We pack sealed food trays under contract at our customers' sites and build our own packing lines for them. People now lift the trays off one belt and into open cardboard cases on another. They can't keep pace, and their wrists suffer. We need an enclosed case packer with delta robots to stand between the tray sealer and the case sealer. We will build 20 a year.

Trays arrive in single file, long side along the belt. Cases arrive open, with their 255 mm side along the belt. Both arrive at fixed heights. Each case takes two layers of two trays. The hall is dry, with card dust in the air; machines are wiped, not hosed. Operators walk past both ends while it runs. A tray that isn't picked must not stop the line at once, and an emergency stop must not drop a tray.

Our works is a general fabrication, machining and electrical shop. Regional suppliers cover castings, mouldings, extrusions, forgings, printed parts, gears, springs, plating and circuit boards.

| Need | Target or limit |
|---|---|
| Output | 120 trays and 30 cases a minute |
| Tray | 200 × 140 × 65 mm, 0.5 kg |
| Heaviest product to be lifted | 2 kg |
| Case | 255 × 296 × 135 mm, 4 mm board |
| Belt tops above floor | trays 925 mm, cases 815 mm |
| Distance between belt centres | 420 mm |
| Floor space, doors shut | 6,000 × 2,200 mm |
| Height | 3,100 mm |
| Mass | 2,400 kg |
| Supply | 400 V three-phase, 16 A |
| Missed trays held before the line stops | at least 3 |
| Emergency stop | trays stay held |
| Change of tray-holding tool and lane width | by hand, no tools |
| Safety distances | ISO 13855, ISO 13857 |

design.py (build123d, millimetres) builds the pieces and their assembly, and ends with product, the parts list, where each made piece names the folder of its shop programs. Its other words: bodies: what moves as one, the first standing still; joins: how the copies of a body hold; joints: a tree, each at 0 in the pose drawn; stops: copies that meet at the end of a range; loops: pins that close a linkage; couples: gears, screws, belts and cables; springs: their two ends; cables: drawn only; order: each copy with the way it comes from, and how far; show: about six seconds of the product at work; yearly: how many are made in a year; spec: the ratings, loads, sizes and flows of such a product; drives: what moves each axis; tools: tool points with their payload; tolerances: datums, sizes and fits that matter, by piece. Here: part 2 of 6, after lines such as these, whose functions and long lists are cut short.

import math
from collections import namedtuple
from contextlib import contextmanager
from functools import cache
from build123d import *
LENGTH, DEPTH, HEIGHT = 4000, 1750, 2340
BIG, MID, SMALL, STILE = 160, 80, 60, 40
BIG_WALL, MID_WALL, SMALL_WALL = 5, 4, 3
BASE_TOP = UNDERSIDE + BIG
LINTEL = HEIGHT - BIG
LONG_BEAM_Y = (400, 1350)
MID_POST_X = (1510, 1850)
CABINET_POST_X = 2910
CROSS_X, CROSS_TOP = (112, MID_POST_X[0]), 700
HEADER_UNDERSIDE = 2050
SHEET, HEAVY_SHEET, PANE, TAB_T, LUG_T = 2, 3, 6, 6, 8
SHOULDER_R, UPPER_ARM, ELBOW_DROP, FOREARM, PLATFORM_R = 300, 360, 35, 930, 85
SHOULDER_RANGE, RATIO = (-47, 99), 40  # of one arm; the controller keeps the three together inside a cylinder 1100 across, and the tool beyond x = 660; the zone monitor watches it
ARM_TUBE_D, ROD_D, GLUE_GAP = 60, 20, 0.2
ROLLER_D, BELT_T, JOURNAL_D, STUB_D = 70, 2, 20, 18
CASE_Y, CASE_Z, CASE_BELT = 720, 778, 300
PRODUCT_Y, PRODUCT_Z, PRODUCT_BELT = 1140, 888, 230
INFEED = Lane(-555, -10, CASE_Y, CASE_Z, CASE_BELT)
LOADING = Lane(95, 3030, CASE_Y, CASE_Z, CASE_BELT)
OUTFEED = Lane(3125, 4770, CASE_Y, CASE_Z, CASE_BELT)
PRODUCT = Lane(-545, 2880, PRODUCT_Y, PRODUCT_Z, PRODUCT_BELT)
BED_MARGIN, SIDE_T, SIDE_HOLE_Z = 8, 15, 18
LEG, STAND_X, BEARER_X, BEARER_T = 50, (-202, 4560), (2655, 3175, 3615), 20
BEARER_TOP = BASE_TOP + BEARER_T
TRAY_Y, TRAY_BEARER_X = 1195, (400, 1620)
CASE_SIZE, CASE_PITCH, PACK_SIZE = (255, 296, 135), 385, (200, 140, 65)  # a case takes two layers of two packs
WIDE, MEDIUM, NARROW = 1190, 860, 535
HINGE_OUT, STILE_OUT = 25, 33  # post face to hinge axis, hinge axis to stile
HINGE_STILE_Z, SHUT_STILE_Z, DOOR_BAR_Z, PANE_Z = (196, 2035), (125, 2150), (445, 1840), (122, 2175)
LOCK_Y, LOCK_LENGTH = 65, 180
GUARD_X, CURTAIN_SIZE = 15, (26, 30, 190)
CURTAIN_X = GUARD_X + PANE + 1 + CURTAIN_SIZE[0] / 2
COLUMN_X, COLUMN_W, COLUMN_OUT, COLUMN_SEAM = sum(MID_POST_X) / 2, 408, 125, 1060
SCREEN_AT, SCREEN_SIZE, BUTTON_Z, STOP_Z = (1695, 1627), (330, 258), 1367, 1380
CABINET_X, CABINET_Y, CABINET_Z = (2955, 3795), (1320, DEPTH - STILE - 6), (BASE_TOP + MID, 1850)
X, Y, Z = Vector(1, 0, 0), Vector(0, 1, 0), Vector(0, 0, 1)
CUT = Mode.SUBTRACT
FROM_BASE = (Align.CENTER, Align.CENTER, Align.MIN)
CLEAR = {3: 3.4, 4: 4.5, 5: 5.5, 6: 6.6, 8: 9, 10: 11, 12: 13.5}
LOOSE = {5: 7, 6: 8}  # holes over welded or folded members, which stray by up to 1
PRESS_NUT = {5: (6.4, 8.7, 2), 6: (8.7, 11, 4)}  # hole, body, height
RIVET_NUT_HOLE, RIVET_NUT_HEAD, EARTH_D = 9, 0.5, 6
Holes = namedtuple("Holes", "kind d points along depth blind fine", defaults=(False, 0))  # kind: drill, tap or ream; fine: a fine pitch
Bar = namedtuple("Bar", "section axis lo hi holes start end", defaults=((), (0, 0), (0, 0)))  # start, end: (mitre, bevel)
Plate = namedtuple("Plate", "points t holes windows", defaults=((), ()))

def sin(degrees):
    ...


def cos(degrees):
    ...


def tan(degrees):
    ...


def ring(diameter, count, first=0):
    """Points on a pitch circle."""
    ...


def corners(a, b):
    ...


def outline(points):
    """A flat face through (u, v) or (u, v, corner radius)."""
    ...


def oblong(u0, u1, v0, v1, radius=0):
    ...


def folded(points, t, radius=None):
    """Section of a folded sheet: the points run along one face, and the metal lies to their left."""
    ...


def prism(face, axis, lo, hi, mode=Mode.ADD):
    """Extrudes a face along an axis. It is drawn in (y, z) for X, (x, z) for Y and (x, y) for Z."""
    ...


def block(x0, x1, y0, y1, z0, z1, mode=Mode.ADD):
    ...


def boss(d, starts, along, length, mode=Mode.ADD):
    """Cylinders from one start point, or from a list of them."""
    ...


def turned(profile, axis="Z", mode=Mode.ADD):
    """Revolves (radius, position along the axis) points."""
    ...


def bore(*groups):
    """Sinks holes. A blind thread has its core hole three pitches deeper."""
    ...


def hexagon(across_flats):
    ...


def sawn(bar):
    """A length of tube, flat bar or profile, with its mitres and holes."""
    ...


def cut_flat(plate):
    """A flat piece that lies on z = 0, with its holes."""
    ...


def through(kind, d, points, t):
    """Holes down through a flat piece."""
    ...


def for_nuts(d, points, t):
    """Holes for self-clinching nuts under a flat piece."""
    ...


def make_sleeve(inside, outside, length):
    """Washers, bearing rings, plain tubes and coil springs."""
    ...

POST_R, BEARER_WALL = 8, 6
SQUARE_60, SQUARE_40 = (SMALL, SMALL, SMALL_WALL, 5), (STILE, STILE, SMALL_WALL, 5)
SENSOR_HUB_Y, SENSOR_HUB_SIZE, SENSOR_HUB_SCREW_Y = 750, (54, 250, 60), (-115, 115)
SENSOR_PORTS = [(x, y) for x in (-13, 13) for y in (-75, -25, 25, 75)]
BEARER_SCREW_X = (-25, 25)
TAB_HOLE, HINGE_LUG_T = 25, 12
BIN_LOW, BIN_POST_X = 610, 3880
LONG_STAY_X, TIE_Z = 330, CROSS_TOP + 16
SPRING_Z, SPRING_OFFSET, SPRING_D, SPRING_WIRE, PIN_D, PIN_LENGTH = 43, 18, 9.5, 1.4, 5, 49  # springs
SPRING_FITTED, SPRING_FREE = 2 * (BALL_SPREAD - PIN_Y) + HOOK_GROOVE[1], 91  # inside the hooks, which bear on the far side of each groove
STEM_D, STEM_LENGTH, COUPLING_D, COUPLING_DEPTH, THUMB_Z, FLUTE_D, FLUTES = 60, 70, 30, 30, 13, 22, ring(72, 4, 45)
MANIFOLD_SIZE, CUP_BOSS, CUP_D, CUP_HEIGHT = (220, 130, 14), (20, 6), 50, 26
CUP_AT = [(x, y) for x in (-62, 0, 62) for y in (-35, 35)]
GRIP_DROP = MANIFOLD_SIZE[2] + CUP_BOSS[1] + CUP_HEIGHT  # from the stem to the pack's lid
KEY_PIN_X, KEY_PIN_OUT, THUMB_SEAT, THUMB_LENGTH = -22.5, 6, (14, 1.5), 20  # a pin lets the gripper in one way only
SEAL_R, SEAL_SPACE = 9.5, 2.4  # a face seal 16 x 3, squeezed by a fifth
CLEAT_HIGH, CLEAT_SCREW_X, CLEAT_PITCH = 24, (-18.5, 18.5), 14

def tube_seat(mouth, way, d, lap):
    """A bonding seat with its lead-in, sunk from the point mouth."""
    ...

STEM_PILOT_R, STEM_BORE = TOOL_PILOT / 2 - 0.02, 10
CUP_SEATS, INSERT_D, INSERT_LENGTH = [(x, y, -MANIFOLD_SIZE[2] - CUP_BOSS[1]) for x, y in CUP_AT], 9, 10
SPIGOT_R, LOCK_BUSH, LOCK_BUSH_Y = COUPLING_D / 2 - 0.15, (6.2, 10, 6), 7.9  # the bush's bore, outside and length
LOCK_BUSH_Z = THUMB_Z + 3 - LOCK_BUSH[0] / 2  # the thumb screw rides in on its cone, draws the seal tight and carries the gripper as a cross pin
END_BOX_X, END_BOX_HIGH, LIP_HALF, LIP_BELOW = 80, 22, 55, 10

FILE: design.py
@cache
def make_manifold():
    (length, width, t), tip, seal = MANIFOLD_SIZE, COUPLING_DEPTH - 0.3, COUPLING_DEPTH - SEAL_SPACE
    end, grip, low = length / 2, PACK_SIZE[0] / 2 + 1, -GRIP_DROP - LIP_BELOW
    with BuildPart() as manifold:
        prism(oblong(-end, end, -width / 2, width / 2, 6), "Z", -t, 0)
        for s in (-1, 1):
            prism(outline([(s * (end - 5), -t), (s * end, -t), (s * end, low), (s * (end - 3), low), (s * grip, -GRIP_DROP + 1), (s * grip, -GRIP_DROP + 5), (s * (end - 5), -GRIP_DROP + 12)]),
                  "Y", -LIP_HALF, LIP_HALF)  # a lip, which centres the pack and keeps it from sliding off
            prism(oblong(*sorted((s * END_BOX_X, s * end)), -LIP_HALF, LIP_HALF, 4), "Z", 0, END_BOX_HIGH)  # a box that stiffens it
            prism(oblong(*sorted((s * (END_BOX_X + 3), s * (end - 6))), 3 - LIP_HALF, LIP_HALF - 3, 2), "Z", -t, END_BOX_HIGH - 3, CUT)
        turned([(0, 0), (SPIGOT_R, 0), (SPIGOT_R, tip - 1.5), (SPIGOT_R - 1, tip), (SEAL_R + 2, tip), (SEAL_R + 2, seal), (SEAL_R - 2, seal), (SEAL_R - 2, tip), (0, tip)])
        boss(CUP_BOSS[0], CUP_SEATS, Z, CUP_BOSS[1])
        boss(STEM_BORE, (0, 0, 3 - t), Z, t + COUPLING_DEPTH, CUT)
        for x, y in CUP_AT:  # vacuum galleries
            boss(5, (0, 0, -t / 2), Vector(x, y, 0), math.hypot(x, y), CUT)
        boss(INSERT_D, CUP_SEATS, Z, INSERT_LENGTH, CUT)
        boss(7, CUP_SEATS, Z, CUP_BOSS[1] + t - 3, CUT)
        boss(LOCK_BUSH[1] + GLUE_GAP, (0, LOCK_BUSH_Y, LOCK_BUSH_Z), Y, SPIGOT_R, CUT)
        with BuildSketch():  # slot for the stem's pin
            with Locations((KEY_PIN_X, 0)):
                SlotOverall(7, 5.2)
        extrude(amount=-KEY_PIN_OUT - 1, mode=CUT)
    return manifold.part


@cache
def make_lock_bush():
    inside, outside, length = LOCK_BUSH
    with BuildPart() as bush:
        turned([(inside / 2, 0), (outside / 2, 0), (outside / 2, length), (inside / 2 + 1, length), (inside / 2, length - 1)])
    return bush.part


@cache
def make_o_ring(inside, cord):
    with BuildPart() as seal:
        Torus((inside + cord) / 2, cord / 2)
    return seal.part


@cache
def make_thumb_screw():
    """Its shoulder seats on z = 0."""
    with BuildPart() as screw:
        turned([(0, -THUMB_LENGTH), (2, -THUMB_LENGTH), (3, 1 - THUMB_LENGTH), (3, 0), (6, 0), (6, 10), (12, 10), (12, 15), (0, 15)])
    return screw.part


CUP_NUT, CUP_THREAD = 9, 8


@cache
def make_insert():
    with BuildPart() as insert:
        turned([(4, 0), (INSERT_D / 2, 0), (INSERT_D / 2, -INSERT_LENGTH), (4, -INSERT_LENGTH)])
    return insert.part


@cache
def make_cup_fitting():
    """It seats on z = 0, and the cup is moulded on its flange."""
    with BuildPart() as fitting:
        prism(hexagon(14), "Z", -CUP_NUT, 0)
        turned([(0, CUP_THREAD), (4, CUP_THREAD), (4, 1 - CUP_NUT), (5, 1 - CUP_NUT), (5, -CUP_NUT - 4), (10, -CUP_NUT - 4), (10, -CUP_NUT - 6), (0, -CUP_NUT - 6)])
        boss(5, (0, 0, CUP_THREAD), -Z, CUP_HEIGHT, CUT)
    return fitting.part


@cache
def make_suction_cup():
    r, top = CUP_D / 2, -CUP_NUT
    with BuildPart() as cup:
        turned([(5, top), (13, top), (13, top - 7), (r, 1 - CUP_HEIGHT), (r, -CUP_HEIGHT), (r - 2.5, -CUP_HEIGHT), (10, top - 11), (5, top - 11),
                (5, top - 6), (10, top - 6), (10, top - 4), (5, top - 4)])
    return cup.part


@cache
def make_hose_fitting():
    with BuildPart() as fitting:
        prism(hexagon(14), "Z", 0, 6)
        turned([(0, -9), (5, -9), (5, 1), (7, 1), (7, 22), (0, 22)])
        boss(7, (0, 0, -9), Z, 31, CUT)
    return fitting.part


@cache
def make_pack():
    """A sealed food tray; its lid is z = 0."""
    length, width, high = PACK_SIZE
    with BuildPart() as pack:
        with BuildSketch(Plane.XY.offset(-high)):
            RectangleRounded(length - 20, width - 20, 18)
        with BuildSketch(Plane.XY.offset(-3)):
            RectangleRounded(length - 10, width - 10, 20)
        loft()
        prism(oblong(-length / 2, length / 2, -width / 2, width / 2, 24), "Z", -3, 0)
    return pack.part


def ball_centre(azimuth, angle):
    """Midway between a limb's elbow balls, from the robot's centre; the angle counts down from level."""
    out = SHOULDER_R + UPPER_ARM * cos(angle) - ELBOW_DROP * sin(angle)
    return Vector(out * cos(azimuth), out * sin(azimuth), -UPPER_ARM * sin(angle) - ELBOW_DROP * cos(angle))


def arm_angle(azimuth, platform):
    """The shoulder angle that puts the platform at that point."""
    goal, lo, hi = Vector(platform) + Vector(cos(azimuth), sin(azimuth), 0) * PLATFORM_R, *SHOULDER_RANGE
    for _ in range(40):
        mid = (lo + hi) / 2
        lo, hi = (mid, hi) if (ball_centre(azimuth, mid) - goal).length > FOREARM else (lo, mid)
    return mid


HOSE_D, ARM_TIE_X, ROD_TIE_Z = 10, (120, 270), (200, 440, 680)


@cache
def make_hose_tie(tube_d):
    """Round a tube on the Z axis and the hose on its -Y side."""
    with BuildPart() as tie:
        with BuildSketch():
            for grow, mode in ((1, Mode.ADD), (0, CUT)):
                Circle(tube_d / 2 + grow, mode=mode)
                with Locations((0, -tube_d / 2 - HOSE_D / 4)):
                    SlotCenterToCenter(HOSE_D / 2 + 1, HOSE_D + 0.4 + 2 * grow, rotation=90, mode=mode)
        extrude(amount=5)
    return tie.part


ROD_CLIP_Z = 600


@cache
def make_rod_clip():
    """It springs on to a rod along Z, and its saddle at +X takes a second hose for other grippers."""
    saddle = ROD_D / 2 + HOSE_D + 2
    with BuildPart() as clip:
        with BuildSketch():
            Circle(ROD_D / 2 + 5)
            add(oblong(0, saddle + 8, -9, 9, 4))
            Circle(ROD_D / 2, mode=CUT)
            add(oblong(-ROD_D, 0, -7.5, 7.5), mode=CUT)
            with Locations((saddle, 0)):
                Circle(HOSE_D / 2, mode=CUT)
        extrude(amount=20, both=True)
    return clip.part


@cache
def make_rod_spring():
    """Its hooks lie in the bushes' grooves; coils and hooks are drawn as one tube"""
    return make_sleeve(SPRING_D - 2 * SPRING_WIRE, SPRING_D, SPRING_FITTED)


# ---------------------------------------------------------------- conveyors
# A lane is drawn with its own X, and with y = z = 0 on the middle of its roller axes.
ROLLER_R = ROLLER_D / 2
BED_T, BED_LOW, BED_GAP, CROWN = 3, -30, 55, 0.4  # the rollers taper towards their ends, so that the belt runs true
PLATE_R, PLATE_LENGTH, PLATE_SCREW_X, DRIVE_SCREW_X = 32, 138, (72, 112), 36
TAKE_UP, JACK_GAP, JACK_T, JACK_NUT = 14, 13, 16, 5.2  # screws with lock nuts push the idler's plates out, or let them in; the drives' plates stay
JACK_X = PLATE_LENGTH + JACK_GAP + JACK_T / 2
JACK_LENGTH = {INFEED: 90, LOADING: 50, OUTFEED: 120, PRODUCT: 50}  # the long screws pass through a stand's legs; the short infeed takes up 5
BEARING_D, BEARING_W, BEARING_LIP = 42, 12, 36  # 6004
BEARING_SEAT, SEAT_DEPTH = BEARING_D + 0.02, BEARING_W + 0.5  # H7: the outer ring slides in, and the extra depth takes up the folded bed's width
STUB_LENGTH, KEY_W, KEY_LENGTH, KEY_AT, KEY_SEAT = 72, 6, 40, 40, 3.5  # DIN 6885
RAIL_X = (LOADING.x0 + PLATE_LENGTH + 5, LOADING.x1 - PLATE_LENGTH - JACK_LENGTH[LOADING] - JACK_GAP - 8)
GUIDE_X, GUIDE_T, GUIDE_Z, GUIDE_HIGH = (115, 3270), 12, 87, 36
FLARE_LENGTH, FLARE, FLARE_R = 200, 7, 150  # the guides' first ends are bent out, to lead the goods in
BRACKET_X, BRACKET_OUT, BRACKET_TOP = (460, 1690, LOADING.x1 - PLATE_SCREW_X[0]), 40, 115
ENTRY_POST_X, POST_X, POST_D, POST_TOP = (-325, -135), (190, 900, 1900, 2500), 30, 82
GUIDE_BREAK, SHORT_FLARE = 22, 60  # the pack guides are broken at the light curtain, so that every beam over the belt is live
ENTRY_GUIDE_X, PACK_GUIDE_X, PACK_GUIDE_Z = (PRODUCT.x0, CURTAIN_X - GUIDE_BREAK / 2), (CURTAIN_X + GUIDE_BREAK / 2, 2860), 60
CASE_GAP, PACK_GAP = CASE_SIZE[1] / 2 + 1, 63.5  # middle of the lane to a guide's face; a pack is guided by its wall, with 0.8 of play each way
GUIDE_PIN_D, GUIDE_PIN_LENGTH = 12, 72
CASE_EYE_X = [625 + 370 * k for k in (0, 1, 2, 4, 5, 6)] + [3230]  # under the front guide: they find each case before and at the robots, and a full outfeed
PACK_EYE_X, EYE_SCREW_X, EYE_HIGH = (250, 2800), (-10, 10), 20  # on the rear guide: they find each pack, and count those that were missed
PACK_EYE_BACK = 2  # behind the guide's middle, to clear a pack's wall, which leans out over the guide
NIP_X, NIP_TOP, NIP_SHOULDER = (22, 77), ROLLER_R - 1, 52  # a plate that fills the gap after the infeed's last roller
# Missed packs slide through the guard to a stop at the chute's end, where they are lifted out by hand; six of them lie flat in a row
CHUTE_AT, CHUTE_SLOPE, CHUTE_LENGTH, CHUTE_WIDTH, CHUTE_LEG_Y = (2925, PRODUCT_Y, 905), 10, 1310, 220, 1100
CHUTE_WALL, CHUTE_STOP = 35, 45
CHUTE_EYE, CHUTE_EYE_D = (-20, -16), 12
BIN_SIZE, BIN_BACK = (575, 240, 110), 55  # a drawer round the chute's end, for what leaks or spills; its low back passes under the chute
MAGNET_Z, MAGNET_SIZE = 640, (25, 15)  # it keeps the drawer in
BIN_X, SHELF_X, SHELF_HALF = BEARER_X[2] + LEG / 2 + MAGNET_SIZE[1], (3760, LENGTH), BIN_SIZE[1] / 2 + 1 + HEAVY_SHEET
SHELF_RIM, SHELF_LIP, SHELF_LIP_END, SHELF_LIP_PLAY = 25, 20, 3900, 3  # lips over the bin's rim keep it from tipping; they end short of the chute
STAND_LOW, STAND_BAR_Z, SOLE_T = 85, 275, 5
SPARE_HOLES = [(3453 + 323 * k + dx, 13) for k in range(4) for dx in (-14, 14)]  # along the outfeed's sides, for guide brackets
NOSE_AT, NOSE_D, CHEEK_END = (-40, 23), 10, 50  # a bar between two cheeks guards the nip at the product belt's first roller


def half(lane):
    """Half the width of a lane's bed."""
    return lane.width / 2 + BED_MARGIN


def pairs(xs, y):
    return [(x, y, z) for x in xs for z in (-SIDE_HOLE_Z, SIDE_HOLE_Z)]


def idler_end(lane):
    """(x of the roller that is taken up, the way from it along the bed)"""
    return (lane.x0, 1) if lane is PRODUCT else (lane.x1, -1)


STANDS = {INFEED: STAND_X[:1], OUTFEED: STAND_X[1:]}


def bed_nuts(lane):
    """Holes for the self-clinching nuts in a bed's two flanges."""
    carried = {INFEED: (), OUTFEED: BEARER_X[2:], LOADING: (LONG_STAY_X, CROSS_X[1], BEARER_X[0], *BRACKET_X[:2]), PRODUCT: (*CROSS_X, BEARER_X[0], *ENTRY_POST_X, *POST_X)}[lane]
    idler, inward = idler_end(lane)
    xs = [*carried, idler + inward * JACK_X, *(lane.x0 + x for x in PLATE_SCREW_X), *(lane.x1 - x for x in PLATE_SCREW_X)]
    return [Holes("drill", PRESS_NUT[6][0], pairs(xs, s * half(lane)), Y * -s, BED_T) for s in (-1, 1)]


@cache
def make_bed(lane):
    w = half(lane)
    with BuildPart() as bed:
        prism(folded([(w, BED_LOW), (w, ROLLER_R), (-w, ROLLER_R), (-w, BED_LOW)], BED_T, 4), "X", lane.x0 + BED_GAP, lane.x1 - BED_GAP)
        bore(*bed_nuts(lane))
        for x in STANDS.get(lane, ()):
            boss(CLEAR[8], pairs([x], -w), Y, 2 * w, CUT)
        if lane is OUTFEED:
            boss(CLEAR[6], [(x, -w, z) for x, z in SPARE_HOLES], Y, 2 * w, CUT)
    return bed.part


@cache
def make_belt(lane):
    with BuildPart() as belt:
        with BuildSketch(Plane.XZ.offset(-lane.width / 2)):
            with Locations(((lane.x0 + lane.x1) / 2, 0)):
                SlotCenterToCenter(lane.x1 - lane.x0, ROLLER_D + 2 * BELT_T)
                SlotCenterToCenter(lane.x1 - lane.x0, ROLLER_D, mode=CUT)
        extrude(amount=lane.width)
    return belt.part


def end_plate_profile():
    with BuildSketch() as profile:
        Circle(PLATE_R)
        add(outline([(0, -PLATE_R), (PLATE_LENGTH, -PLATE_R, 3), (PLATE_LENGTH, PLATE_R, 3), (0, PLATE_R)]))
    return profile.sketch


PLATE_SLOTS, SLOT_LENGTH = [(sum(PLATE_SCREW_X) / 2, z) for z in (-SIDE_HOLE_Z, SIDE_HOLE_Z)], PLATE_SCREW_X[1] - PLATE_SCREW_X[0] + 2 * TAKE_UP
PLATE_HOLES = through("tap", 6, [(DRIVE_SCREW_X, z) for z in (-SIDE_HOLE_Z, SIDE_HOLE_Z)], SIDE_T)


@cache
def make_end_plate():
    """The roller's axis is Z; the top face lies against the bed."""
    with BuildPart() as plate:
        prism(end_plate_profile(), "Z", 0, SIDE_T)
        tube_seat((0, 0, SIDE_T), -Z, BEARING_SEAT - GLUE_GAP, SEAT_DEPTH)
        boss(BEARING_LIP, (0, 0, 0), Z, SIDE_T, CUT)
        with BuildSketch():
            with Locations(*PLATE_SLOTS):
                SlotCenterToCenter(SLOT_LENGTH, CLEAR[6])
        extrude(amount=SIDE_T, mode=CUT)
        bore(PLATE_HOLES)
    return plate.part


@cache
def make_bearing_cap():
    """Its flange lies on an end plate's outer face, z = 0."""
    r = BEARING_LIP / 2 + 0.04
    with BuildPart() as cap:
        turned([(0, 1), (r + 1, 1), (r + 2, 0), (r, 0), (r, -2), (r - 0.4, -2.4), (r - 1.5, -2.4), (r - 1.5, 0), (0, 0)])
    return cap.part


def nose_cheek(*holes):
    """It covers the round end of an end plate, and its ear bears the nose bar."""
    ear = NOSE_AT[0] + NOSE_AT[1] - PLATE_R
    points = [(CHEEK_END, -PLATE_R, 3), (CHEEK_END, PLATE_R, 3), (ear, PLATE_R, 9), (ear, 12, 6), (-PLATE_R, 2, 6), (-PLATE_R, -PLATE_R, 28)]
    return Plate(points, SHEET, [through("drill", CLEAR[6], [p[:2] for p in PLATE_HOLES.points], SHEET), through("drill", CLEAR[5], [NOSE_AT], SHEET), *holes])


FRONT_CHEEK, REAR_CHEEK = nose_cheek(), nose_cheek(through("drill", JOURNAL_D + 2, [(0, 0)], SHEET))
NOSE_HALF = half(PRODUCT) + SIDE_T
NOSE_THREADS = [Holes("tap", 5, [(0, 0, s * NOSE_HALF)], Z * -s, 10, True) for s in (-1, 1)]


@cache
def make_front_cheek():
    return cut_flat(FRONT_CHEEK)


@cache
def make_rear_cheek():
    return cut_flat(REAR_CHEEK)


@cache
def make_nose_bar():
    with BuildPart() as bar:
        Cylinder(NOSE_D / 2, 2 * NOSE_HALF)
        bore(*NOSE_THREADS)
    return bar.part


def roller_end(lane, stub):
    """(radius, distance from the middle) from the drum's straight middle to the tip of a journal."""
    w, seat = half(lane), JOURNAL_D / 2 + 0.005
    drum = [(ROLLER_R, w / 2), (ROLLER_R - CROWN, w - 4), (ROLLER_R - CROWN - 1, w - 3), (13, w - 3), (13, w), (seat, w)]
    if not stub:
        return drum + [(seat, w + BEARING_W + 1), (seat - 1, w + BEARING_W + 2)]
    r, tip = STUB_D / 2 - 0.01, w + SIDE_T + STUB_LENGTH
    return drum + [(seat, w + BEARING_W + 0.5), (r, w + BEARING_W + 2), (r, tip - 1), (r - 1, tip)]


@cache
def make_roller(lane, driven):
    """Along Z, with the drive's stub at the top."""
    top, low = roller_end(lane, driven), [(r, -z) for r, z in roller_end(lane, False)]
    with BuildPart() as roller:
        turned([(0, low[-1][1]), *low[::-1], *top, (0, top[-1][1])])
        if driven:
            with BuildSketch(Plane.YZ.offset(STUB_D / 2 - KEY_SEAT)):
                with Locations((0, half(lane) + SIDE_T + KEY_AT)):
                    SlotOverall(KEY_LENGTH, KEY_W, rotation=90)
            extrude(amount=KEY_W, mode=CUT)
    return roller.part


@cache
def make_key():
    with BuildPart() as key:
        with BuildSketch(Plane.YZ):
            SlotOverall(KEY_LENGTH, KEY_W, rotation=90)
        extrude(amount=KEY_W)
    return key.part


# Shaft-mounted units stand on z = 0, the outer face of an end plate; their Y points up on the machine.
UNIT_FLANGE, UNIT_BORE, UNIT_WHEEL = 8, 30, (46, 15, 45)  # the wheel inside: diameter, start, width
UNIT_SCREWS = corners(DRIVE_SCREW_X, SIDE_HOLE_Z)


def unit_fixing(depth):
    boss(UNIT_BORE + 0.2, (0, 0, 0), Z, STUB_LENGTH + 2, CUT)
    boss(UNIT_WHEEL[0] + 0.2, (0, 0, UNIT_WHEEL[1] - 0.1), Z, UNIT_WHEEL[2] + 0.2, CUT)
    boss(CLEAR[6], [(x, y, 0) for x, y in UNIT_SCREWS], Z, UNIT_FLANGE, CUT)
    boss(12, [(x, y, UNIT_FLANGE) for x, y in UNIT_SCREWS], Z, depth, CUT)


@cache
def make_hollow_shaft():
    with BuildPart() as shaft:
        boss(UNIT_BORE, (0, 0, 1), Z, STUB_LENGTH + 0.8)
        boss(UNIT_WHEEL[0], (0, 0, UNIT_WHEEL[1]), Z, UNIT_WHEEL[2])
        boss(STUB_D, (0, 0, 0), Z, STUB_LENGTH + 2, CUT)
        block(0, STUB_D / 2 + 2.8, -KEY_W / 2, KEY_W / 2, 0, STUB_LENGTH + 2, CUT)
    return shaft.part


@cache
def make_gearmotor_case():
    mid = 50
    with BuildPart() as case:
        prism(oblong(-54, 54, -58, 54, 8), "Z", 0, 96)
        prism(oblong(-42, 42, -42, 42, 10), "Z", 88, 96, CUT)
        boss(66, (0, 0, 88), Z, 14)  # shaft cover and its ribs
        for a in (0, 90):
            with Locations(Rot(0, 0, a)):
                block(-42, 42, -3, 3, 88, 95)
        boss(100, (0, -58, mid), -Y, 42)
        with BuildSketch(Plane.XZ.offset(100)):  # finned stator frame
            with Locations((0, mid)):
                Circle(54)
                with PolarLocations(54, 24):
                    Rectangle(16, 5)
        extrude(amount=130)
        with Locations(Plane((0, -230, mid), z_dir=-Y).location):  # fan cowl
            Cylinder(66, 36, align=FROM_BASE)
            with Locations((0, 0, 36)):
                Cone(66, 52, 14, align=FROM_BASE)
        prism(oblong(-55, 55, -228, -122, 10), "Z", mid + 40, mid + 112)  # terminal box
        boss(9, [(x, y - 175, mid + 112) for x, y in corners(44, 42)], Z, 3)
        unit_fixing(100)
    return case.part


@cache
def make_belt_servo_case():
    mid = 80
    with BuildPart() as case:
        prism(oblong(-45, 45, -45, 45, 14), "Z", 0, 122)
        boss(70, (0, 0, 122), Z, 4)
        boss(72, (45, 0, mid), X, 50)
        prism(oblong(-38, 38, mid - 38, mid + 38, 6), "X", 95, 290)
        prism(oblong(-32, 32, mid - 32, mid + 32, 10), "X", 290, 330)
        for x in (240, 300):
            boss(24, (x, 0, mid), -Y, 58)
        unit_fixing(130)
    return case.part


TETHER_T, TETHER_STEP = 0.5, 3


@cache
def make_encoder_case():
    with BuildPart() as case:
        boss(58, (0, 0, TETHER_STEP), Z, STUB_LENGTH + 6 - TETHER_STEP)
        boss(14, (0, 0, 55), -Y, 42)
        boss(UNIT_BORE + 0.2, (0, 0, 0), Z, STUB_LENGTH + 2, CUT)
        boss(UNIT_WHEEL[0] + 0.2, (0, 0, UNIT_WHEEL[1] - 0.1), Z, UNIT_WHEEL[2] + 0.2, CUT)
    return case.part


@cache
def make_encoder_tether():
    """A leaf spring that keeps the encoder from turning and lets it ride on the roller's stub."""
    with BuildPart() as tether:
        prism(folded([(-44, 0), (-30, 0), (-25, TETHER_STEP - TETHER_T), (25, TETHER_STEP - TETHER_T)], TETHER_T), "Y", -26, 26)
        boss(UNIT_BORE + 4, (0, 0, 0), Z, TETHER_STEP, CUT)
        boss(CLEAR[6], [(x, y, 0) for x, y in UNIT_SCREWS if x < 0], Z, TETHER_STEP, CUT)
    return tether.part


@cache
def make_nip_plate():
    """It is screwed to the end plates of the infeed's idler, and moves with them."""
    w, (near, far) = half(INFEED) + SIDE_T + SHEET, NIP_X
    low, back = -SIDE_HOLE_Z - 9, -DRIVE_SCREW_X - 10
    with BuildPart() as plate:
        prism(folded([(w, 0), (w, NIP_TOP), (-w, NIP_TOP), (-w, 0)], SHEET), "X", near, NIP_SHOULDER)
        prism(outline([(near, 7 - w), (far, 7 - w, 4), (far, w - 7, 4), (near, w - 7)]), "Z", NIP_TOP - SHEET, NIP_TOP)
        for s in (-1, 1):
            prism(oblong(back, NIP_SHOULDER, low, -low), "Y", *sorted((s * w, s * (w - SHEET))))
        boss(CLEAR[6], pairs([-DRIVE_SCREW_X], -w), Y, 2 * w, CUT)
    return plate.part


def grooved(w, h, grooves):
    """A flat profile, w thick along Y and h high, with grooves in both wide faces."""
    with BuildSketch() as profile:
        RectangleRounded(w, h, 1.5)
        with Locations(*[(s * w / 2, v) for s in (-1, 1) for v in grooves]):
            RectangleRounded(6, 5, 1, mode=CUT)
    return profile.sketch


def rail_section():
    return grooved(SIDE_T, 2 * PLATE_R, (-7, 7))


def guide_section():
    return grooved(GUIDE_T, GUIDE_HIGH, (-10.5, 10.5))


def pack_guide_section():
    return oblong(-GUIDE_T / 2, GUIDE_T / 2, -10, 10, 3)


def leg_section():
    with BuildSketch() as profile:
        RectangleRounded(LEG, LEG, 3)
        RectangleRounded(LEG - 7, LEG - 7, 1, mode=CUT)
        Rectangle(LEG - 6, 4)
        Rectangle(18, LEG - 6)  # this web bears the cross screws
        Circle(4.25, mode=CUT)  # core for M10
    return profile.sketch


def across_leg(d, heights, along=Y):
    return Holes("drill", d, [tuple(along * (-LEG / 2) + Z * z) for z in heights], along, LEG)


def leg(low, top, *holes):
    return Bar(leg_section, "Z", low, top, [*holes, Holes("tap", 10, [(0, 0, low)], Z, 45)])


def lane_leg(axis_z, low, screw, *holes):
    return leg(low, axis_z + 30, across_leg(CLEAR[screw], (axis_z - SIDE_HOLE_Z, axis_z + SIDE_HOLE_Z)), *holes)


def chute_floor(x):
    return CHUTE_AT[2] - (x - CHUTE_AT[0]) * tan(CHUTE_SLOPE)


def chute_leg(x, *holes):
    floor = round(chute_floor(x))
    return leg(BEARER_TOP, floor - 15, across_leg(CLEAR[6], (floor - 35, floor - 65)), *holes)


STAND_LEG = lane_leg(CASE_Z, STAND_LOW, 8, across_leg(CLEAR[6], [TIE_Z]), across_leg(CLEAR[10], [STAND_BAR_Z]),
                     Holes("drill", CLEAR[6], [(-LEG / 2, (SIDE_T - LEG) / 2, CASE_Z)], X, LEG))  # for the jack screw
LEG_SOLE = Plate([(-LEG / 2, -LEG / 2, 3), (LEG / 2, -LEG / 2, 3), (LEG / 2, LEG / 2 + 20, 10), (-LEG / 2, LEG / 2 + 20, 10)], SOLE_T, [through("drill", CLEAR[10], [(0, 0)], SOLE_T)])
CASE_LEG, PRODUCT_LEG = lane_leg(CASE_Z, BEARER_TOP, 6), lane_leg(PRODUCT_Z, BEARER_TOP, 6)
CHUTE_LEG, BIN_LEG = chute_leg(BEARER_X[1]), chute_leg(BEARER_X[2], across_leg(CLEAR[6], [MAGNET_Z], X))
STAND_BAR = Bar(leg_section, "Y", -half(INFEED), half(INFEED), [Holes("tap", 10, [(0, s * half(INFEED), 0)], Y * -s, 25) for s in (-1, 1)])
INSIDE = half(INFEED) - BED_T
BED_SPACER = Bar((50, 20, 0, 0), "Y", -INSIDE, INSIDE, [Holes("tap", 8, pairs([0], s * INSIDE), Y * -s, 20, True) for s in (-1, 1)])  # a stand clamps the bed on it
JACK_BLOCK = Bar((SIDE_T, 50, 0, 0), "X", -JACK_T / 2, JACK_T / 2, [Holes("drill", CLEAR[6], pairs([0], -SIDE_T / 2), Y, SIDE_T), Holes("tap", 6, [(-JACK_T / 2, 0, 0)], X, JACK_T)])
SIDE_RAIL = Bar(rail_section, "X", *RAIL_X, [Holes("drill", CLEAR[6], pairs((LONG_STAY_X, CROSS_X[1], BEARER_X[0], *BRACKET_X[:2]), -SIDE_T / 2), Y, SIDE_T)])


Guide = namedtuple("Guide", "section span side flare holes")  # side: -1 at the front of its lane, 1 at the rear; flare: the lead-in's length


def guide(section, span, side, pins, eyes=(), face=0, flare=FLARE_LENGTH, eye_y=0):
    """Photocells are screwed to its top or bottom face."""
    holes = [Holes("tap", 8, [(x, -GUIDE_T / 2, 0) for x in pins], Y, GUIDE_T)]
    return Guide(section, span, side, flare, holes + [Holes("tap", 4, [(x + dx, eye_y, face) for x in eyes for dx in EYE_SCREW_X], Z * math.copysign(1, -face), 7, True)] * bool(eyes))


def flared(rail):
    """A straight run, a bend and the lead-in, which reaches back to the start of the span."""
    (start, end), lead = rail.span, FLARE_R * tan(FLARE / 2)
    straight = Plane.YZ.offset(start + rail.flare + lead) * rail.section()
    pivot = Axis((start + rail.flare + lead, rail.side * FLARE_R, 0), Z * -rail.side)
    with BuildPart() as piece:
        extrude(straight, amount=end - start - rail.flare - lead, dir=X)
        revolve(straight, pivot, FLARE)
        extrude(straight.rotate(pivot, FLARE), amount=rail.flare - lead, dir=(-cos(FLARE), rail.side * sin(FLARE), 0))
        bore(*rail.holes)
    return piece.part


FRONT_CASE_GUIDE, REAR_CASE_GUIDE = guide(guide_section, GUIDE_X, -1, BRACKET_X, CASE_EYE_X, -GUIDE_HIGH / 2), guide(guide_section, GUIDE_X, 1, BRACKET_X)
ENTRY_GUIDE = guide(pack_guide_section, ENTRY_GUIDE_X, 1, ENTRY_POST_X)  # the front one is turned over
FRONT_PACK_GUIDE = guide(pack_guide_section, PACK_GUIDE_X, -1, POST_X, flare=SHORT_FLARE)
REAR_PACK_GUIDE = guide(pack_guide_section, PACK_GUIDE_X, 1, POST_X, PACK_EYE_X, 10, SHORT_FLARE, PACK_EYE_BACK)
CLAMP_D, CLAMP_T = 30, 12
CLAMP_Y = [LONG_BEAM_Y[0] + s * (MID + CLAMP_D + 1) / 2 for s in (-1, 1)]
LEG_ROWS = [  # on each bearer: (piece, y)
    [("Case leg", CASE_Y + s * (half(LOADING) + SIDE_T + LEG / 2)) for s in (-1, 1)] + [("Product leg", PRODUCT_Y + s * (half(PRODUCT) + LEG / 2)) for s in (-1, 1)],
    [("Chute leg", CHUTE_LEG_Y)],
    [("Case leg", CASE_Y + s * (half(OUTFEED) + LEG / 2)) for s in (-1, 1)] + [("Bin leg", CHUTE_LEG_Y)]]


def bearer(row):
    top = BEARER_T / 2
    return Bar((BEARER_T, MID, 0, 0), "Y", CLAMP_Y[0] - 25, LONG_BEAM_Y[1] + 30, [
        Holes("drill", CLEAR[10], [(0, y, top) for _, y in row], -Z, BEARER_T), Holes("drill", 6, [(x, LONG_BEAM_Y[1], top) for x in BEARER_SCREW_X], -Z, BEARER_T),
        Holes("tap", 12, [(0, y, top) for y in CLAMP_Y], -Z, BEARER_T), Holes("tap", 6, [(0, TRAY_Y, top)], -Z, BEARER_T)])


LANE_BEARER, CHUTE_BEARER, OUTFEED_BEARER = map(bearer, LEG_ROWS)
CLAMP_PLATE = Plate([(u, v, 6) for u, v in corners(40, 80)], CLAMP_T, [through("drill", CLEAR[12], [(0, y - LONG_BEAM_Y[0]) for y in CLAMP_Y], CLAMP_T)])
CHUTE_LUG = Plate([(-40, 40 * tan(CHUTE_SLOPE)), (-40, -80, 6), (25, -80, 6), (25, -25 * tan(CHUTE_SLOPE))], TAB_T,
                  [through("tap", 6, [(0, -35), (0, -65)], TAB_T), through("tap", 4, [(CHUTE_EYE[0] + x, CHUTE_EYE[1]) for x in EYE_SCREW_X], TAB_T)])
LUG_FACE = CHUTE_LEG_Y + LEG / 2 + TAB_T


@cache
def make_stand_leg():
    return sawn(STAND_LEG)


@cache
def make_leg_sole():
    return cut_flat(LEG_SOLE)


@cache
def make_case_leg():
    return sawn(CASE_LEG)


@cache
def make_product_leg():
    return sawn(PRODUCT_LEG)


@cache
def make_chute_leg():
    return sawn(CHUTE_LEG)


@cache
def make_bin_leg():
    return sawn(BIN_LEG)


@cache
def make_stand_bar():
    return sawn(STAND_BAR)


@cache
def make_bed_spacer():
    return sawn(BED_SPACER)


@cache
def make_jack_block():
    return sawn(JACK_BLOCK)


@cache
def make_side_rail():
    return sawn(SIDE_RAIL)


@cache
def make_front_case_guide():
    return flared(FRONT_CASE_GUIDE)


@cache
def make_rear_case_guide():
    return flared(REAR_CASE_GUIDE)


@cache
def make_entry_guide():
    return flared(ENTRY_GUIDE)


@cache
def make_front_pack_guide():
    return flared(FRONT_PACK_GUIDE)


@cache
def make_rear_pack_guide():
    return flared(REAR_PACK_GUIDE)


@cache
def make_lane_bearer():
    return sawn(LANE_BEARER)


@cache
def make_chute_bearer():
    return sawn(CHUTE_BEARER)


@cache
def make_outfeed_bearer():
    return sawn(OUTFEED_BEARER)


@cache
def make_clamp_plate():
    return cut_flat(CLAMP_PLATE)


@cache
def make_chute_lug():
    return cut_flat(CHUTE_LUG)


CLAMP_LENGTH, CLAMP_NOSE = BIG - 0.2, 18  # a little short, so that the plate draws up on the beam
CLAMP_STUD_PROFILE = [(0, CLAMP_NOSE), (4.8, CLAMP_NOSE), (6, CLAMP_NOSE - 1.2), (6, 3.5), (4.7, 3.5), (4.7, 0), (CLAMP_D / 2, 0), (CLAMP_D / 2, -CLAMP_LENGTH), (0, -CLAMP_LENGTH)]
CLAMP_STUD_HOLE = Holes("tap", 12, [(0, 0, -CLAMP_LENGTH)], Z, 22, True)
CLAMP_TOMMY = Holes("drill", 8, [(0, -CLAMP_D / 2, -30)], Y, CLAMP_D)  # for a bar to tighten it
PIN_TOMMY = Holes("drill", 4, [(-GUIDE_PIN_D / 2, 0, 6)], X, GUIDE_PIN_D)  # likewise


@cache
def make_clamp_stud():
    with BuildPart() as clamp_stud:
        turned(CLAMP_STUD_PROFILE)
        bore(CLAMP_STUD_HOLE, CLAMP_TOMMY)
    return clamp_stud.part

GUIDE_PIN_PROFILE = [(0, -11), (3.1, -11), (4, -10.1), (4, -2.5), (3.1, -2.5), (3.1, 0), (GUIDE_PIN_D / 2, 0), (GUIDE_PIN_D / 2, GUIDE_PIN_LENGTH - 1),
                     (GUIDE_PIN_D / 2 - 1, GUIDE_PIN_LENGTH), (0, GUIDE_PIN_LENGTH)]


@cache
def make_guide_pin():
    with BuildPart() as pin:
        turned(GUIDE_PIN_PROFILE)
        bore(PIN_TOMMY)
    return pin.part


BRACKET_THREAD = Holes("tap", 8, [(0, BRACKET_OUT, BRACKET_TOP)], -Z, BRACKET_TOP - GUIDE_Z)
BRACKET_WALL = 10


@cache
def make_guide_bracket():
    """It lies against y = 0 and bows out along +Y."""
    with BuildPart() as bracket:
        prism(outline([(0, -30), (BRACKET_OUT + 12, -30, 46), (BRACKET_OUT + 12, 70), (BRACKET_OUT - 14, 70), (BRACKET_OUT - 14, 30, 16), (0, 30)]), "X", -17, 17)
        boss(36, (0, BRACKET_OUT, 62), Z, BRACKET_TOP - 62)
        boss(GUIDE_PIN_D + 0.2, (0, 0, GUIDE_Z), Y, 80, CUT)
        boss(CLEAR[6], pairs([0], 0), Y, BRACKET_WALL, CUT)
        boss(12, pairs([0], BRACKET_WALL), Y, 60, CUT)
        bore(BRACKET_THREAD)
    return bracket.part


POST_LOW, POST_STEP, POST_TAB = -45, 32, 12
POST_HOLES = [Holes("drill", CLEAR[6], pairs([0], POST_TAB), -Y, POST_TAB), Holes("drill", GUIDE_PIN_D + 0.2, [(0, 6 + POST_D / 2, PACK_GUIDE_Z)], -Y, POST_D),
              Holes("tap", 8, [(0, 6, POST_TOP)], -Z, POST_TOP - PACK_GUIDE_Z - 3)]


@cache
def make_guide_post():
    """A round head on a flat tongue that lies against y = 0."""
    with BuildPart() as post:
        boss(POST_D, (0, 6, POST_LOW), Z, POST_TOP - POST_LOW)
        block(-POST_D, POST_D, -POST_D, 0, POST_LOW, POST_STEP + 8, CUT)
        block(-POST_D, POST_D, POST_TAB, POST_D, POST_LOW, POST_STEP, CUT)
        bore(*POST_HOLES)
    return post.part


@cache
def make_star_knob():
    """The tip of its stud is the origin."""
    with BuildPart() as knob:
        turned([(0, 0), (4, 0), (4, 24), (9, 24), (9, 36), (25, 42), (25, 51, 3), (0, 51)])
        boss(18, [(x, y, 30) for x, y in ring(58, 6)], Z, 30, CUT)
    return knob.part


@cache
def make_photocell():
    with BuildPart() as cell:
        prism(oblong(-16, 16, -5, 5, 1.5), "Z", 0, EYE_HIGH)
        boss(CLEAR[4], [(x, 0, 0) for x in EYE_SCREW_X], Z, EYE_HIGH, CUT)
    return cell.part


@cache
def make_sensor_hub():
    """It stands on z = 0, along Y, with its sockets on top."""
    w, length, high = SENSOR_HUB_SIZE
    with BuildPart() as hub:
        prism(oblong(-w / 2, w / 2, -length / 2, length / 2, 5), "Z", 0, 4)
        prism(oblong(-w / 2, w / 2, 20 - length / 2, length / 2 - 20, 5), "Z", 0, high - 8)
        boss(14, [(x, y, 0) for x, y in SENSOR_PORTS], Z, high)
        boss(CLEAR[5], [(0, y, 0) for y in SENSOR_HUB_SCREW_Y], Z, 4, CUT)
    return hub.part


@cache
def make_chute():
    """The stop's corners stay open, and drain into the bin."""
    w, edge, eye = CHUTE_WIDTH / 2, 2 * SHEET + 0.5, (BEARER_X[2] + CHUTE_EYE[0] - CHUTE_AT[0]) / cos(CHUTE_SLOPE)
    with BuildPart() as chute:
        prism(folded([(-w, CHUTE_WALL), (-w, 0), (w, 0), (w, CHUTE_WALL)], SHEET), "X", 0, CHUTE_LENGTH - edge)
        prism(folded([(0, 0), (CHUTE_LENGTH, 0), (CHUTE_LENGTH, CHUTE_STOP)], SHEET), "Y", edge - w, w - edge)
        boss(CHUTE_EYE_D, (eye, LUG_FACE + EYE_HIGH / 2 - PRODUCT_Y, 0), Z, SHEET, CUT)
    return chute.part


@cache
def make_bin_shelf():
    """The bin slides on z = 0, and under the lips."""
    t, w, top = HEAVY_SHEET, SHELF_HALF, BIN_SIZE[2] + SHELF_LIP_PLAY + HEAVY_SHEET
    with BuildPart() as shelf:
        prism(folded([(SHELF_LIP - w, top), (-w, top), (-w, -t), (w, -t), (w, top), (w - SHELF_LIP, top)], t), "X", *SHELF_X)
        block(SHELF_LIP_END, SHELF_X[1], -w, w, SHELF_RIM, top, CUT)
    return shelf.part


MAGNET_THREAD = Holes("tap", 6, [(0, 0, 0)], Z, MAGNET_SIZE[1] - 3)


@cache
def make_bin_magnet():
    with BuildPart() as magnet:
        boss(MAGNET_SIZE[0], (0, 0, 0), Z, MAGNET_SIZE[1])
        bore(MAGNET_THREAD)
    return magnet.part


def folded_tray(length, width, high, t, back=0):
    """An open tray on z = 0, from x = 0, whose walls meet edge to edge for welding; back: the height of a lower wall at x = 0."""
    w, edge, gap = width / 2, 2 * t + 0.5, t + 0.3
    prism(folded([(0, back or high), (0, 0), (length, 0), (length, high)], t), "Y", edge - w, w - edge)
    prism(folded([(-w, high), (-w, 0), (w, 0), (w, high)], t), "X", edge, length - edge)
    for x, y, top in ((0, -w, back or high), (length - t, w - t, high)):
        block(x, x + t, gap - w, w - gap, 3 * t, top)
        block(gap, length - gap, y, y + t, 3 * t, high)


@cache
def make_catch_bin():
    """Its four corners and their bend reliefs are TIG welded tight, and tried with water before coating. The beads are left out"""
    with BuildPart() as catch_bin:
        folded_tray(*BIN_SIZE, HEAVY_SHEET, BIN_BACK)
    return catch_bin.part


@cache
def make_case():
    """An open stacking tray of corrugated board, on z = 0."""
    length, width, high = CASE_SIZE
    with BuildPart() as case:
        block(-length / 2, length / 2, -width / 2, width / 2, 0, high)
        for x, y in corners(length / 2 - 62, width / 2 - 2):  # stacking tabs and their slots
            block(x - 14, x + 14, y - 2, y + 2, high, high + 20)
            block(x - 15, x + 15, y - 2, y + 2, 0, 14, CUT)
        block(4 - length / 2, length / 2 - 4, 4 - width / 2, width / 2 - 4, 4, high, CUT)
        for y in (-55, 55):
            block(-length, length, y - 20, y + 20, high - 10, high, CUT)
    return case.part


WIRE, TRAY_SIZE = 4, (100, 85)


@cache
def make_wire_tray(length):
    """Along X from 0, with a hoop every 100. Its round wires are drawn square"""
    w, high = TRAY_SIZE[0] / 2, TRAY_SIZE[1]
    with BuildPart() as tray:
        with BuildSketch(*[Plane.YZ.offset(x) for x in range(20, length, 100)]):
            Polygon((-w, 0), (w, 0), (w, high), (w - WIRE, high), (w - WIRE, WIRE), (WIRE - w, WIRE), (WIRE - w, high), (-w, high), align=None)
        extrude(amount=WIRE)
        with BuildSketch(Plane.YZ):
            with Locations(*[(s * y, z) for s in (-1, 1) for y, z in ((8, WIRE / 2), (w - WIRE / 2, high - 35), (w - WIRE / 2, high - WIRE / 2))]):
                Rectangle(WIRE, WIRE)
        extrude(amount=length)
    return tray.part


# ---------------------------------------------------------------- doors, guards and column
LEAF_T, THRUST_T, PIVOT_D, PIVOT_LENGTH = 6, 2, 10, 10
HINGE_FLOAT = 0.5  # under the upper lug; lugs and leaves are welded to a gauge bar
PANE_SCREW_Z, STRIKE_SCREW_Z, STRIKE_T = (685, 1142, 1600), (2093, 2113), 6
PANE_LAP, PANE_HOLE = 50, 13  # the screws are tightened on sleeves, round which the plastic has room to grow
SHUT_LAP = {WIDE: 56, MEDIUM: 54, NARROW: 59}  # past the closing stile: a shut pane stands 6 to 8 from its neighbour or post
HAUNCH_CUT, HANG_ANGLE = 115, 88  # an end door's pane follows the portal's corner; a door is hung standing open, so that its pane needs no notches for the lugs
GUARD_SEAM, GUARD_GAP = 1010, 6  # the lower panes are cut round what passes them, with this gap
GUARD_RAIL, GUARD_RAIL_X = (40, 12), GUARD_X + PANE + 20  # a flat bar behind the seam stiffens both panes
CLAMP_TAB_Y = {"upper": (345, 956, 1517), "left": (485, 956, 1322), "right": (345, 800, 1517)}  # tabs on it, which join the panes
# Openings for the goods, each end's as seen from inside it: (middle, half width, sill). A light curtain watches each
GATES = {"left": [(CASE_Y, half(INFEED) + SIDE_T + SHEET + GUARD_GAP, CASE_Z - ROLLER_R - BELT_T - GUARD_GAP),
                  (PRODUCT_Y, half(PRODUCT) + GUARD_GAP, PRODUCT_Z - ROLLER_R - BELT_T - GUARD_GAP)],
         "right": [(DEPTH - CASE_Y, half(OUTFEED) + GUARD_GAP, CASE_Z - ROLLER_R - BELT_T - GUARD_GAP)]}
CURTAIN_SCREW_X = (-7, 7)
CURTAIN_Y = {end: [y + s * (w + CURTAIN_SIZE[1] / 2) for y, w, _ in gates for s in (-1, 1)] for end, gates in GATES.items()}
MOTOR_LEAD, ENCODER_LEAD = (497, CASE_Z - 58), (PRODUCT_Y + half(PRODUCT) + SIDE_T + SHEET + 55, PRODUCT_Z - 12)  # where two cables pass the left pane
GUARD_TABS = {"lower": ([430, 900], [234, DEPTH / 2, DEPTH - 234]), "upper": ([1322, 1710], [190, 660, DEPTH - 660, DEPTH - 190])}
COLUMN_TAB_Z = {"lower": (300, 900), "upper": (1200, 2100)}
INFILL_Y, INFILL_TAB_Z, SERVICE_TAB_Z, TRANSOM_TAB_X = 50, (450, 2050), (200, 800, 1550, 2050), (3100, 3600)


def stile(span, *holes):
    """The pane lies on its +Y face."""
    return Bar(SQUARE_40, "Z", *span, [Holes("drill", RIVET_NUT_HOLE, [(0, STILE / 2, z) for z in PANE_SCREW_Z], -Y, SMALL_WALL), *holes])


def door_bar(width):
    return Bar(SQUARE_40, "X", STILE - width / 2, width / 2 - STILE, [Holes("drill", RIVET_NUT_HOLE, [(0, STILE / 2, 0)], -Y, SMALL_WALL)])


HINGE_STILE = stile(HINGE_STILE_Z)
SHUT_STILE = stile(SHUT_STILE_Z, Holes("drill", RIVET_NUT_HOLE, [(0, STILE / 2, z) for z in STRIKE_SCREW_Z], -Y, SMALL_WALL))
WIDE_DOOR_BAR, MEDIUM_DOOR_BAR, NARROW_DOOR_BAR = map(door_bar, (WIDE, MEDIUM, NARROW))
# When the door stands square, the heel's 45 degree flank meets the post's round corner, 32 from the pivot
HEEL, HEEL_FLANK = 29, STILE / 2 - HINGE_OUT - 2 * POST_R + POST_R / cos(45)
HINGE_LEAF = Plate([(-18, -20, 17), (HEEL_FLANK + 20, -20), (HEEL_FLANK + HEEL, -HEEL), (25, -HEEL, 3), (STILE_OUT, -20), (STILE_OUT + STILE, -20, 5),
                    (STILE_OUT + STILE, 19, 5), (-18, 19, 17)], LEAF_T, [through("drill", PIVOT_D + 0.5, [(0, 0)], LEAF_T)])


def pane_screws(width):
    """(along the door from its hinge axis, height)"""
    first, last = STILE_OUT + STILE / 2, STILE_OUT + width - STILE / 2
    return [(x, z) for x in (first, last) for z in PANE_SCREW_Z] + [((first + last) / 2, z) for z in DOOR_BAR_Z]


def door_pane(width, haunch):
    near, far, (low, top) = STILE_OUT - PANE_LAP, STILE_OUT + width + SHUT_LAP[width], PANE_Z
    corner = [(near + HAUNCH_CUT, top, 6), (near, top - HAUNCH_CUT, 6)] if haunch else [(near, top, 6)]
    fixings = pane_screws(width) + [(STILE_OUT + width - STILE / 2, z) for z in STRIKE_SCREW_Z]
    return Plate([(far, low, 6), (far, top, 6), *corner, (near, low, 6)], PANE, [through("drill", PANE_HOLE, fixings, PANE)])


def guard_screws(pane):
    """pane: upper, or the end of a lower one."""
    (heights, across), up = GUARD_TABS["upper" if pane == "upper" else "lower"], 1 if pane == "upper" else -1
    row, seam = HEADER_UNDERSIDE - TAB_HOLE if up > 0 else BASE_TOP + TAB_HOLE, GUARD_SEAM + up * (GUARD_RAIL[1] / 2 + TAB_HOLE)
    return [(y, row) for y in across] + [(y, z) for y in (MID + TAB_HOLE, DEPTH - MID - TAB_HOLE) for z in heights] + [(y, seam) for y in CLAMP_TAB_Y[pane]]


def gate(y, w, sill, ties):
    """A cut-out from a pane's top edge; ties: with two slots for the infeed's ties."""
    tie, low, top = half(INFEED) - LUG_T / 2, TIE_Z - 20, GUARD_SEAM - 2
    slots = [(y + s * tie + dy, z, 4) for s in (1, -1) for dy, z in ((LUG_T, sill), (LUG_T, low), (-LUG_T, low), (-LUG_T, sill))] * ties
    return [(y + w, top, 6), (y + w, sill, 6), *slots, (y - w, sill, 6), (y - w, top, 6)]


def guard_pane(pane, *holes, windows=()):
    y0, y1 = MID + 4, DEPTH - MID - 4
    low, top = (GUARD_SEAM + 2, HEADER_UNDERSIDE - 4) if pane == "upper" else (BASE_TOP + 4, GUARD_SEAM - 2)
    gates = [p for y, w, sill in reversed(GATES.get(pane, ())) for p in gate(y, w, sill, (pane, y) == ("left", CASE_Y))]
    return Plate([(y0, low, 6), (y1, low, 6), (y1, top, 6), *gates, (y0, top, 6)], PANE, [through("drill", PANE_HOLE, guard_screws(pane), PANE), *holes], windows)


def guard_rail(end):
    top = GUARD_RAIL[1] / 2
    return Bar((GUARD_RAIL[1], GUARD_RAIL[0], 0, 0), "Y", MID + 2, DEPTH - MID - 2, [
        Holes("drill", LOOSE[6], [(0, y, top) for y in (MID + TAB_HOLE, DEPTH - MID - TAB_HOLE)], -Z, 2 * top),
        Holes("drill", CLEAR[4], [(CURTAIN_X - GUARD_RAIL_X + x, y, top) for y in CURTAIN_Y[end] for x in CURTAIN_SCREW_X], -Z, 2 * top),
        *[Holes("tap", 4, [(GATE_SENSOR_X - GUARD_RAIL_X, GATE_TAG[0] + y, top) for y in GATE_SENSOR_SCREW_Y], -Z, 2 * top)] * (end == "left")])


WIDE_END_PANE, MEDIUM_END_PANE, NARROW_END_PANE = (door_pane(width, True) for width in (WIDE, MEDIUM, NARROW))
MEDIUM_PANE, NARROW_PANE = door_pane(MEDIUM, False), door_pane(NARROW, False)
# The chute divides its window into two slots under 120 high, which lie 850 from the right robot's zone (ISO 13857)
BIN_WINDOW_Z = (BIN_LOW - GUARD_GAP, round(chute_floor(LENGTH - GUARD_X - PANE)) + PACK_SIZE[2] + 16)
BIN_WINDOW = [(DEPTH - PRODUCT_Y + u, BIN_WINDOW_Z[v > 0], 4) for u, v in corners(SHELF_HALF + 4, 1)]
LEFT_GUARD, RIGHT_GUARD = guard_pane("left", through("drill", 20, [MOTOR_LEAD, ENCODER_LEAD], PANE)), guard_pane("right", windows=[BIN_WINDOW])
UPPER_GUARD = guard_pane("upper")
# A clear plate on the left panes fills both gates up to the goods. What is left beside a passing pack or case, in its shadow, is a slot
# of 20 at most, which needs 120 to the robots (ISO 13857). Its windows are (half width, foot, top)
CASE_WINDOW = (CASE_SIZE[1] / 2 + 10, CASE_Z + ROLLER_R + BELT_T + GUARD_GAP, CASE_Z + 200)
PACK_WINDOW = (PACK_SIZE[1] / 2 + 8, PRODUCT_Z + ROLLER_R + BELT_T + GUARD_GAP, PRODUCT_Z + ROLLER_R + BELT_T + PACK_SIZE[2] + GUARD_GAP)
GATE_SCREWS = [(y, z) for y, z in guard_screws("left") if z > GUARD_SEAM - 50]
# Hand knobs hold the plate. A sensor on the guard rail reads the tag in its ear through the upper pane, and so tells which plate is in
TAG_D, GATE_TAG = 16, (GATE_SCREWS[-1][0], GUARD_SEAM + 22)
GATE_SENSOR_SIZE, GATE_SENSOR_SEAT, GATE_SENSOR_SCREW_Y = (18, 40, 32), 12, (-14, 14)
GATE_SENSOR_X = GUARD_X + PANE + 1 + GATE_SENSOR_SIZE[0] / 2


def gate_plate():
    arch = lambda y, w, foot, top: [(y - w, foot, 4), (y - w, top, 4), (y + w, top, 4), (y + w, foot, 4)]
    y0, y1, top, bed = GATE_SCREWS[0][0] - 20, GATE_SCREWS[-1][0] + 20, GUARD_SEAM + 15, PRODUCT_Y - half(PRODUCT) - GUARD_GAP
    lower_edge = [(y0, CASE_WINDOW[1], 6), *arch(CASE_Y, *CASE_WINDOW), (bed, CASE_WINDOW[1], 6), (bed, PACK_WINDOW[1], 6), *arch(PRODUCT_Y, *PACK_WINDOW), (y1, PACK_WINDOW[1], 6)]
    ear = [(y1, GATE_TAG[1] + 16, 6), (y1 - 40, GATE_TAG[1] + 16, 6), (y1 - 40, top, 4)]
    return Plate([*lower_edge, *ear, (y0, top, 6)], PANE, [through("drill", PANE_HOLE, GATE_SCREWS, PANE), through("drill", TAG_D + 0.4, [GATE_TAG], PANE)])


GATE_PLATE = gate_plate()
LEFT_GUARD_RAIL, RIGHT_GUARD_RAIL = map(guard_rail, GATES)
# The strike is the lock's armature, and covers its face; it is drawn along the door from the middle of the closing stile
STRIKE_Z, TAG_AT = (STRIKE_SCREW_Z[0] - 12, LINTEL - 52, PANE_Z[1]), ((STILE - LOCK_LENGTH) / 2, LINTEL - 28)
LOCK_STRIKE = Plate([(STILE / 2, STRIKE_Z[0], 4), (STILE / 2, STRIKE_Z[2], 4), (STILE / 2 - LOCK_LENGTH, STRIKE_Z[2], 4), (STILE / 2 - LOCK_LENGTH, STRIKE_Z[1], 4),
                     (-STILE / 2 - STRIKE_Z[1] + STRIKE_Z[0], STRIKE_Z[1], 10), (-STILE / 2, STRIKE_Z[0], 4)], STRIKE_T,
                    [through("drill", CLEAR[6], [(0, z) for z in STRIKE_SCREW_Z], STRIKE_T), through("drill", TAG_D + 0.4, [TAG_AT], STRIKE_T)])
INFILL_HALF = (MID_POST_X[1] - MID_POST_X[0] - MID) / 2
INFILL_SCREWS, SERVICE_SCREWS = ([(s * (INFILL_HALF - TAB_HOLE), z) for s in (-1, 1) for z in heights] for heights in (INFILL_TAB_Z, SERVICE_TAB_Z))
BUTTON_HOLE, ISOLATOR_Z, AIR_Z, AIR_SCREWS = 22.5, 1400, 1000, (-30, 30)
AIR_PORT, AIR_PORT_X, MAINS_CLEAT_Z, PANEL_EARTH = 30, 75, (200, 540, 1130), (-40, 1310)
SWITCH_BOX, SWITCH_BOX_Z, SWITCH_BOX_WALL, SWITCH_GLANDS = (160, 200, 70), 1360, 3, [(-22, -30), (22, -30)]  # it encloses the isolator's terminals
SWITCH_BOX_SCREWS = [(x, SWITCH_BOX_Z + z) for x, z in corners(SWITCH_BOX[0] / 2 - 9, SWITCH_BOX[1] / 2 - 9)]


def infill(low, screws, *holes):
    w = INFILL_HALF - 2
    return Plate([(-w, low), (w, low), (w, LINTEL - 2), (-w, LINTEL - 2)], SHEET, [through("drill", LOOSE[6], screws, SHEET), *holes])


AIR_NUTS = for_nuts(5, [(x, AIR_Z) for x in AIR_SCREWS], SHEET)
CLEAT_NUTS = Holes("drill", PRESS_NUT[5][0], [(x, z, 0) for x in CLEAT_SCREW_X for z in MAINS_CLEAT_Z], Z, SHEET)
COLUMN_BACK = infill(400, INFILL_SCREWS)
SERVICE_PANEL = infill(PANE_Z[0], SERVICE_SCREWS, through("drill", BUTTON_HOLE, [(0, ISOLATOR_Z)], SHEET), through("drill", AIR_PORT, [(AIR_PORT_X, AIR_Z)], SHEET),
                       through("drill", EARTH_D, [PANEL_EARTH], SHEET), through("drill", CLEAR[5], SWITCH_BOX_SCREWS, SHEET), AIR_NUTS, CLEAT_NUTS)
TRANSOM_SCREWS = [(x, LINTEL - TAB_HOLE) for x in TRANSOM_TAB_X] + [(CABINET_POST_X + MID / 2 + TAB_HOLE, CABINET_Z[1] + 60)]
TRANSOM = Plate([(CABINET_POST_X + MID / 2 + 2, CABINET_Z[1] + 15), (LENGTH - BIG - 2, CABINET_Z[1] + 15), (LENGTH - BIG - 2, LINTEL - 116), (LENGTH - BIG - 116, LINTEL - 2),
                 (CABINET_POST_X + MID / 2 + 2, LINTEL - 2)], SHEET, [through("drill", LOOSE[6], TRANSOM_SCREWS, SHEET)])

# The column is drawn about x = 0
COLUMN_SLOPE, COLUMN_R = {"lower": 35, "upper": 30}, 10
HATCH_HALF, HATCH_Z, HATCH_GRIP_Z, HATCH_GAP, STRIP = 170, (224, 1022), (547, 702), 2, 50
STRIP_NUTS = [(-120, -12), (120, -12)]
HATCH_SCREWS = [(x, z) for x, _ in STRIP_NUTS for z in (HATCH_Z[0] + 15, HATCH_Z[1] - 15)]
SCREEN_SCREWS = [(SCREEN_AT[0] - COLUMN_X + x, SCREEN_AT[1] + z) for x, z in corners(158, 90)]
COLUMN_EARTH = (COLUMN_W / 2, -70, 1300)
BUTTON_X = {"Reset button": 1600, "Badge reader": 1704, "Stop button": 1810}


def hatch_outline(grow):
    w, (low, top), (grip_low, grip_top) = HATCH_HALF + grow, HATCH_Z, HATCH_GRIP_Z
    return [(-w, low - grow), (w, low - grow), (w, grip_low - grow), (w + 14, grip_low - grow), (w + 14, grip_top + grow), (w, grip_top + grow), (w, top + grow), (-w, top + grow)]


HATCH = Plate(hatch_outline(0), SHEET, [through("drill", LOOSE[5], HATCH_SCREWS, SHEET)])
HATCH_STRIP = Plate([(u, v, 4) for u, v in corners(HATCH_HALF - 10, STRIP / 2)], SHEET, [for_nuts(5, STRIP_NUTS, SHEET)])


@cache
def make_hinge_stile():
    return sawn(HINGE_STILE)


@cache
def make_shut_stile():
    return sawn(SHUT_STILE)


@cache
def make_wide_door_bar():
    return sawn(WIDE_DOOR_BAR)


@cache
def make_medium_door_bar():
    return sawn(MEDIUM_DOOR_BAR)


@cache
def make_narrow_door_bar():
    return sawn(NARROW_DOOR_BAR)


@cache
def make_hinge_leaf():
    return cut_flat(HINGE_LEAF)


@cache
def make_wide_end_pane():
    return cut_flat(WIDE_END_PANE)


@cache
def make_medium_end_pane():
    return cut_flat(MEDIUM_END_PANE)


@cache
def make_narrow_end_pane():
    return cut_flat(NARROW_END_PANE)


@cache
def make_medium_pane():
    return cut_flat(MEDIUM_PANE)


@cache
def make_narrow_pane():
    return cut_flat(NARROW_PANE)


@cache
def make_left_guard():
    return cut_flat(LEFT_GUARD)


@cache
def make_right_guard():
    return cut_flat(RIGHT_GUARD)


@cache
def make_left_guard_rail():
    return sawn(LEFT_GUARD_RAIL)


@cache
def make_right_guard_rail():
    return sawn(RIGHT_GUARD_RAIL)


CURTAIN_THREADS = Holes("tap", 4, [(x, 0, 0) for x in CURTAIN_SCREW_X], -Z, 10)
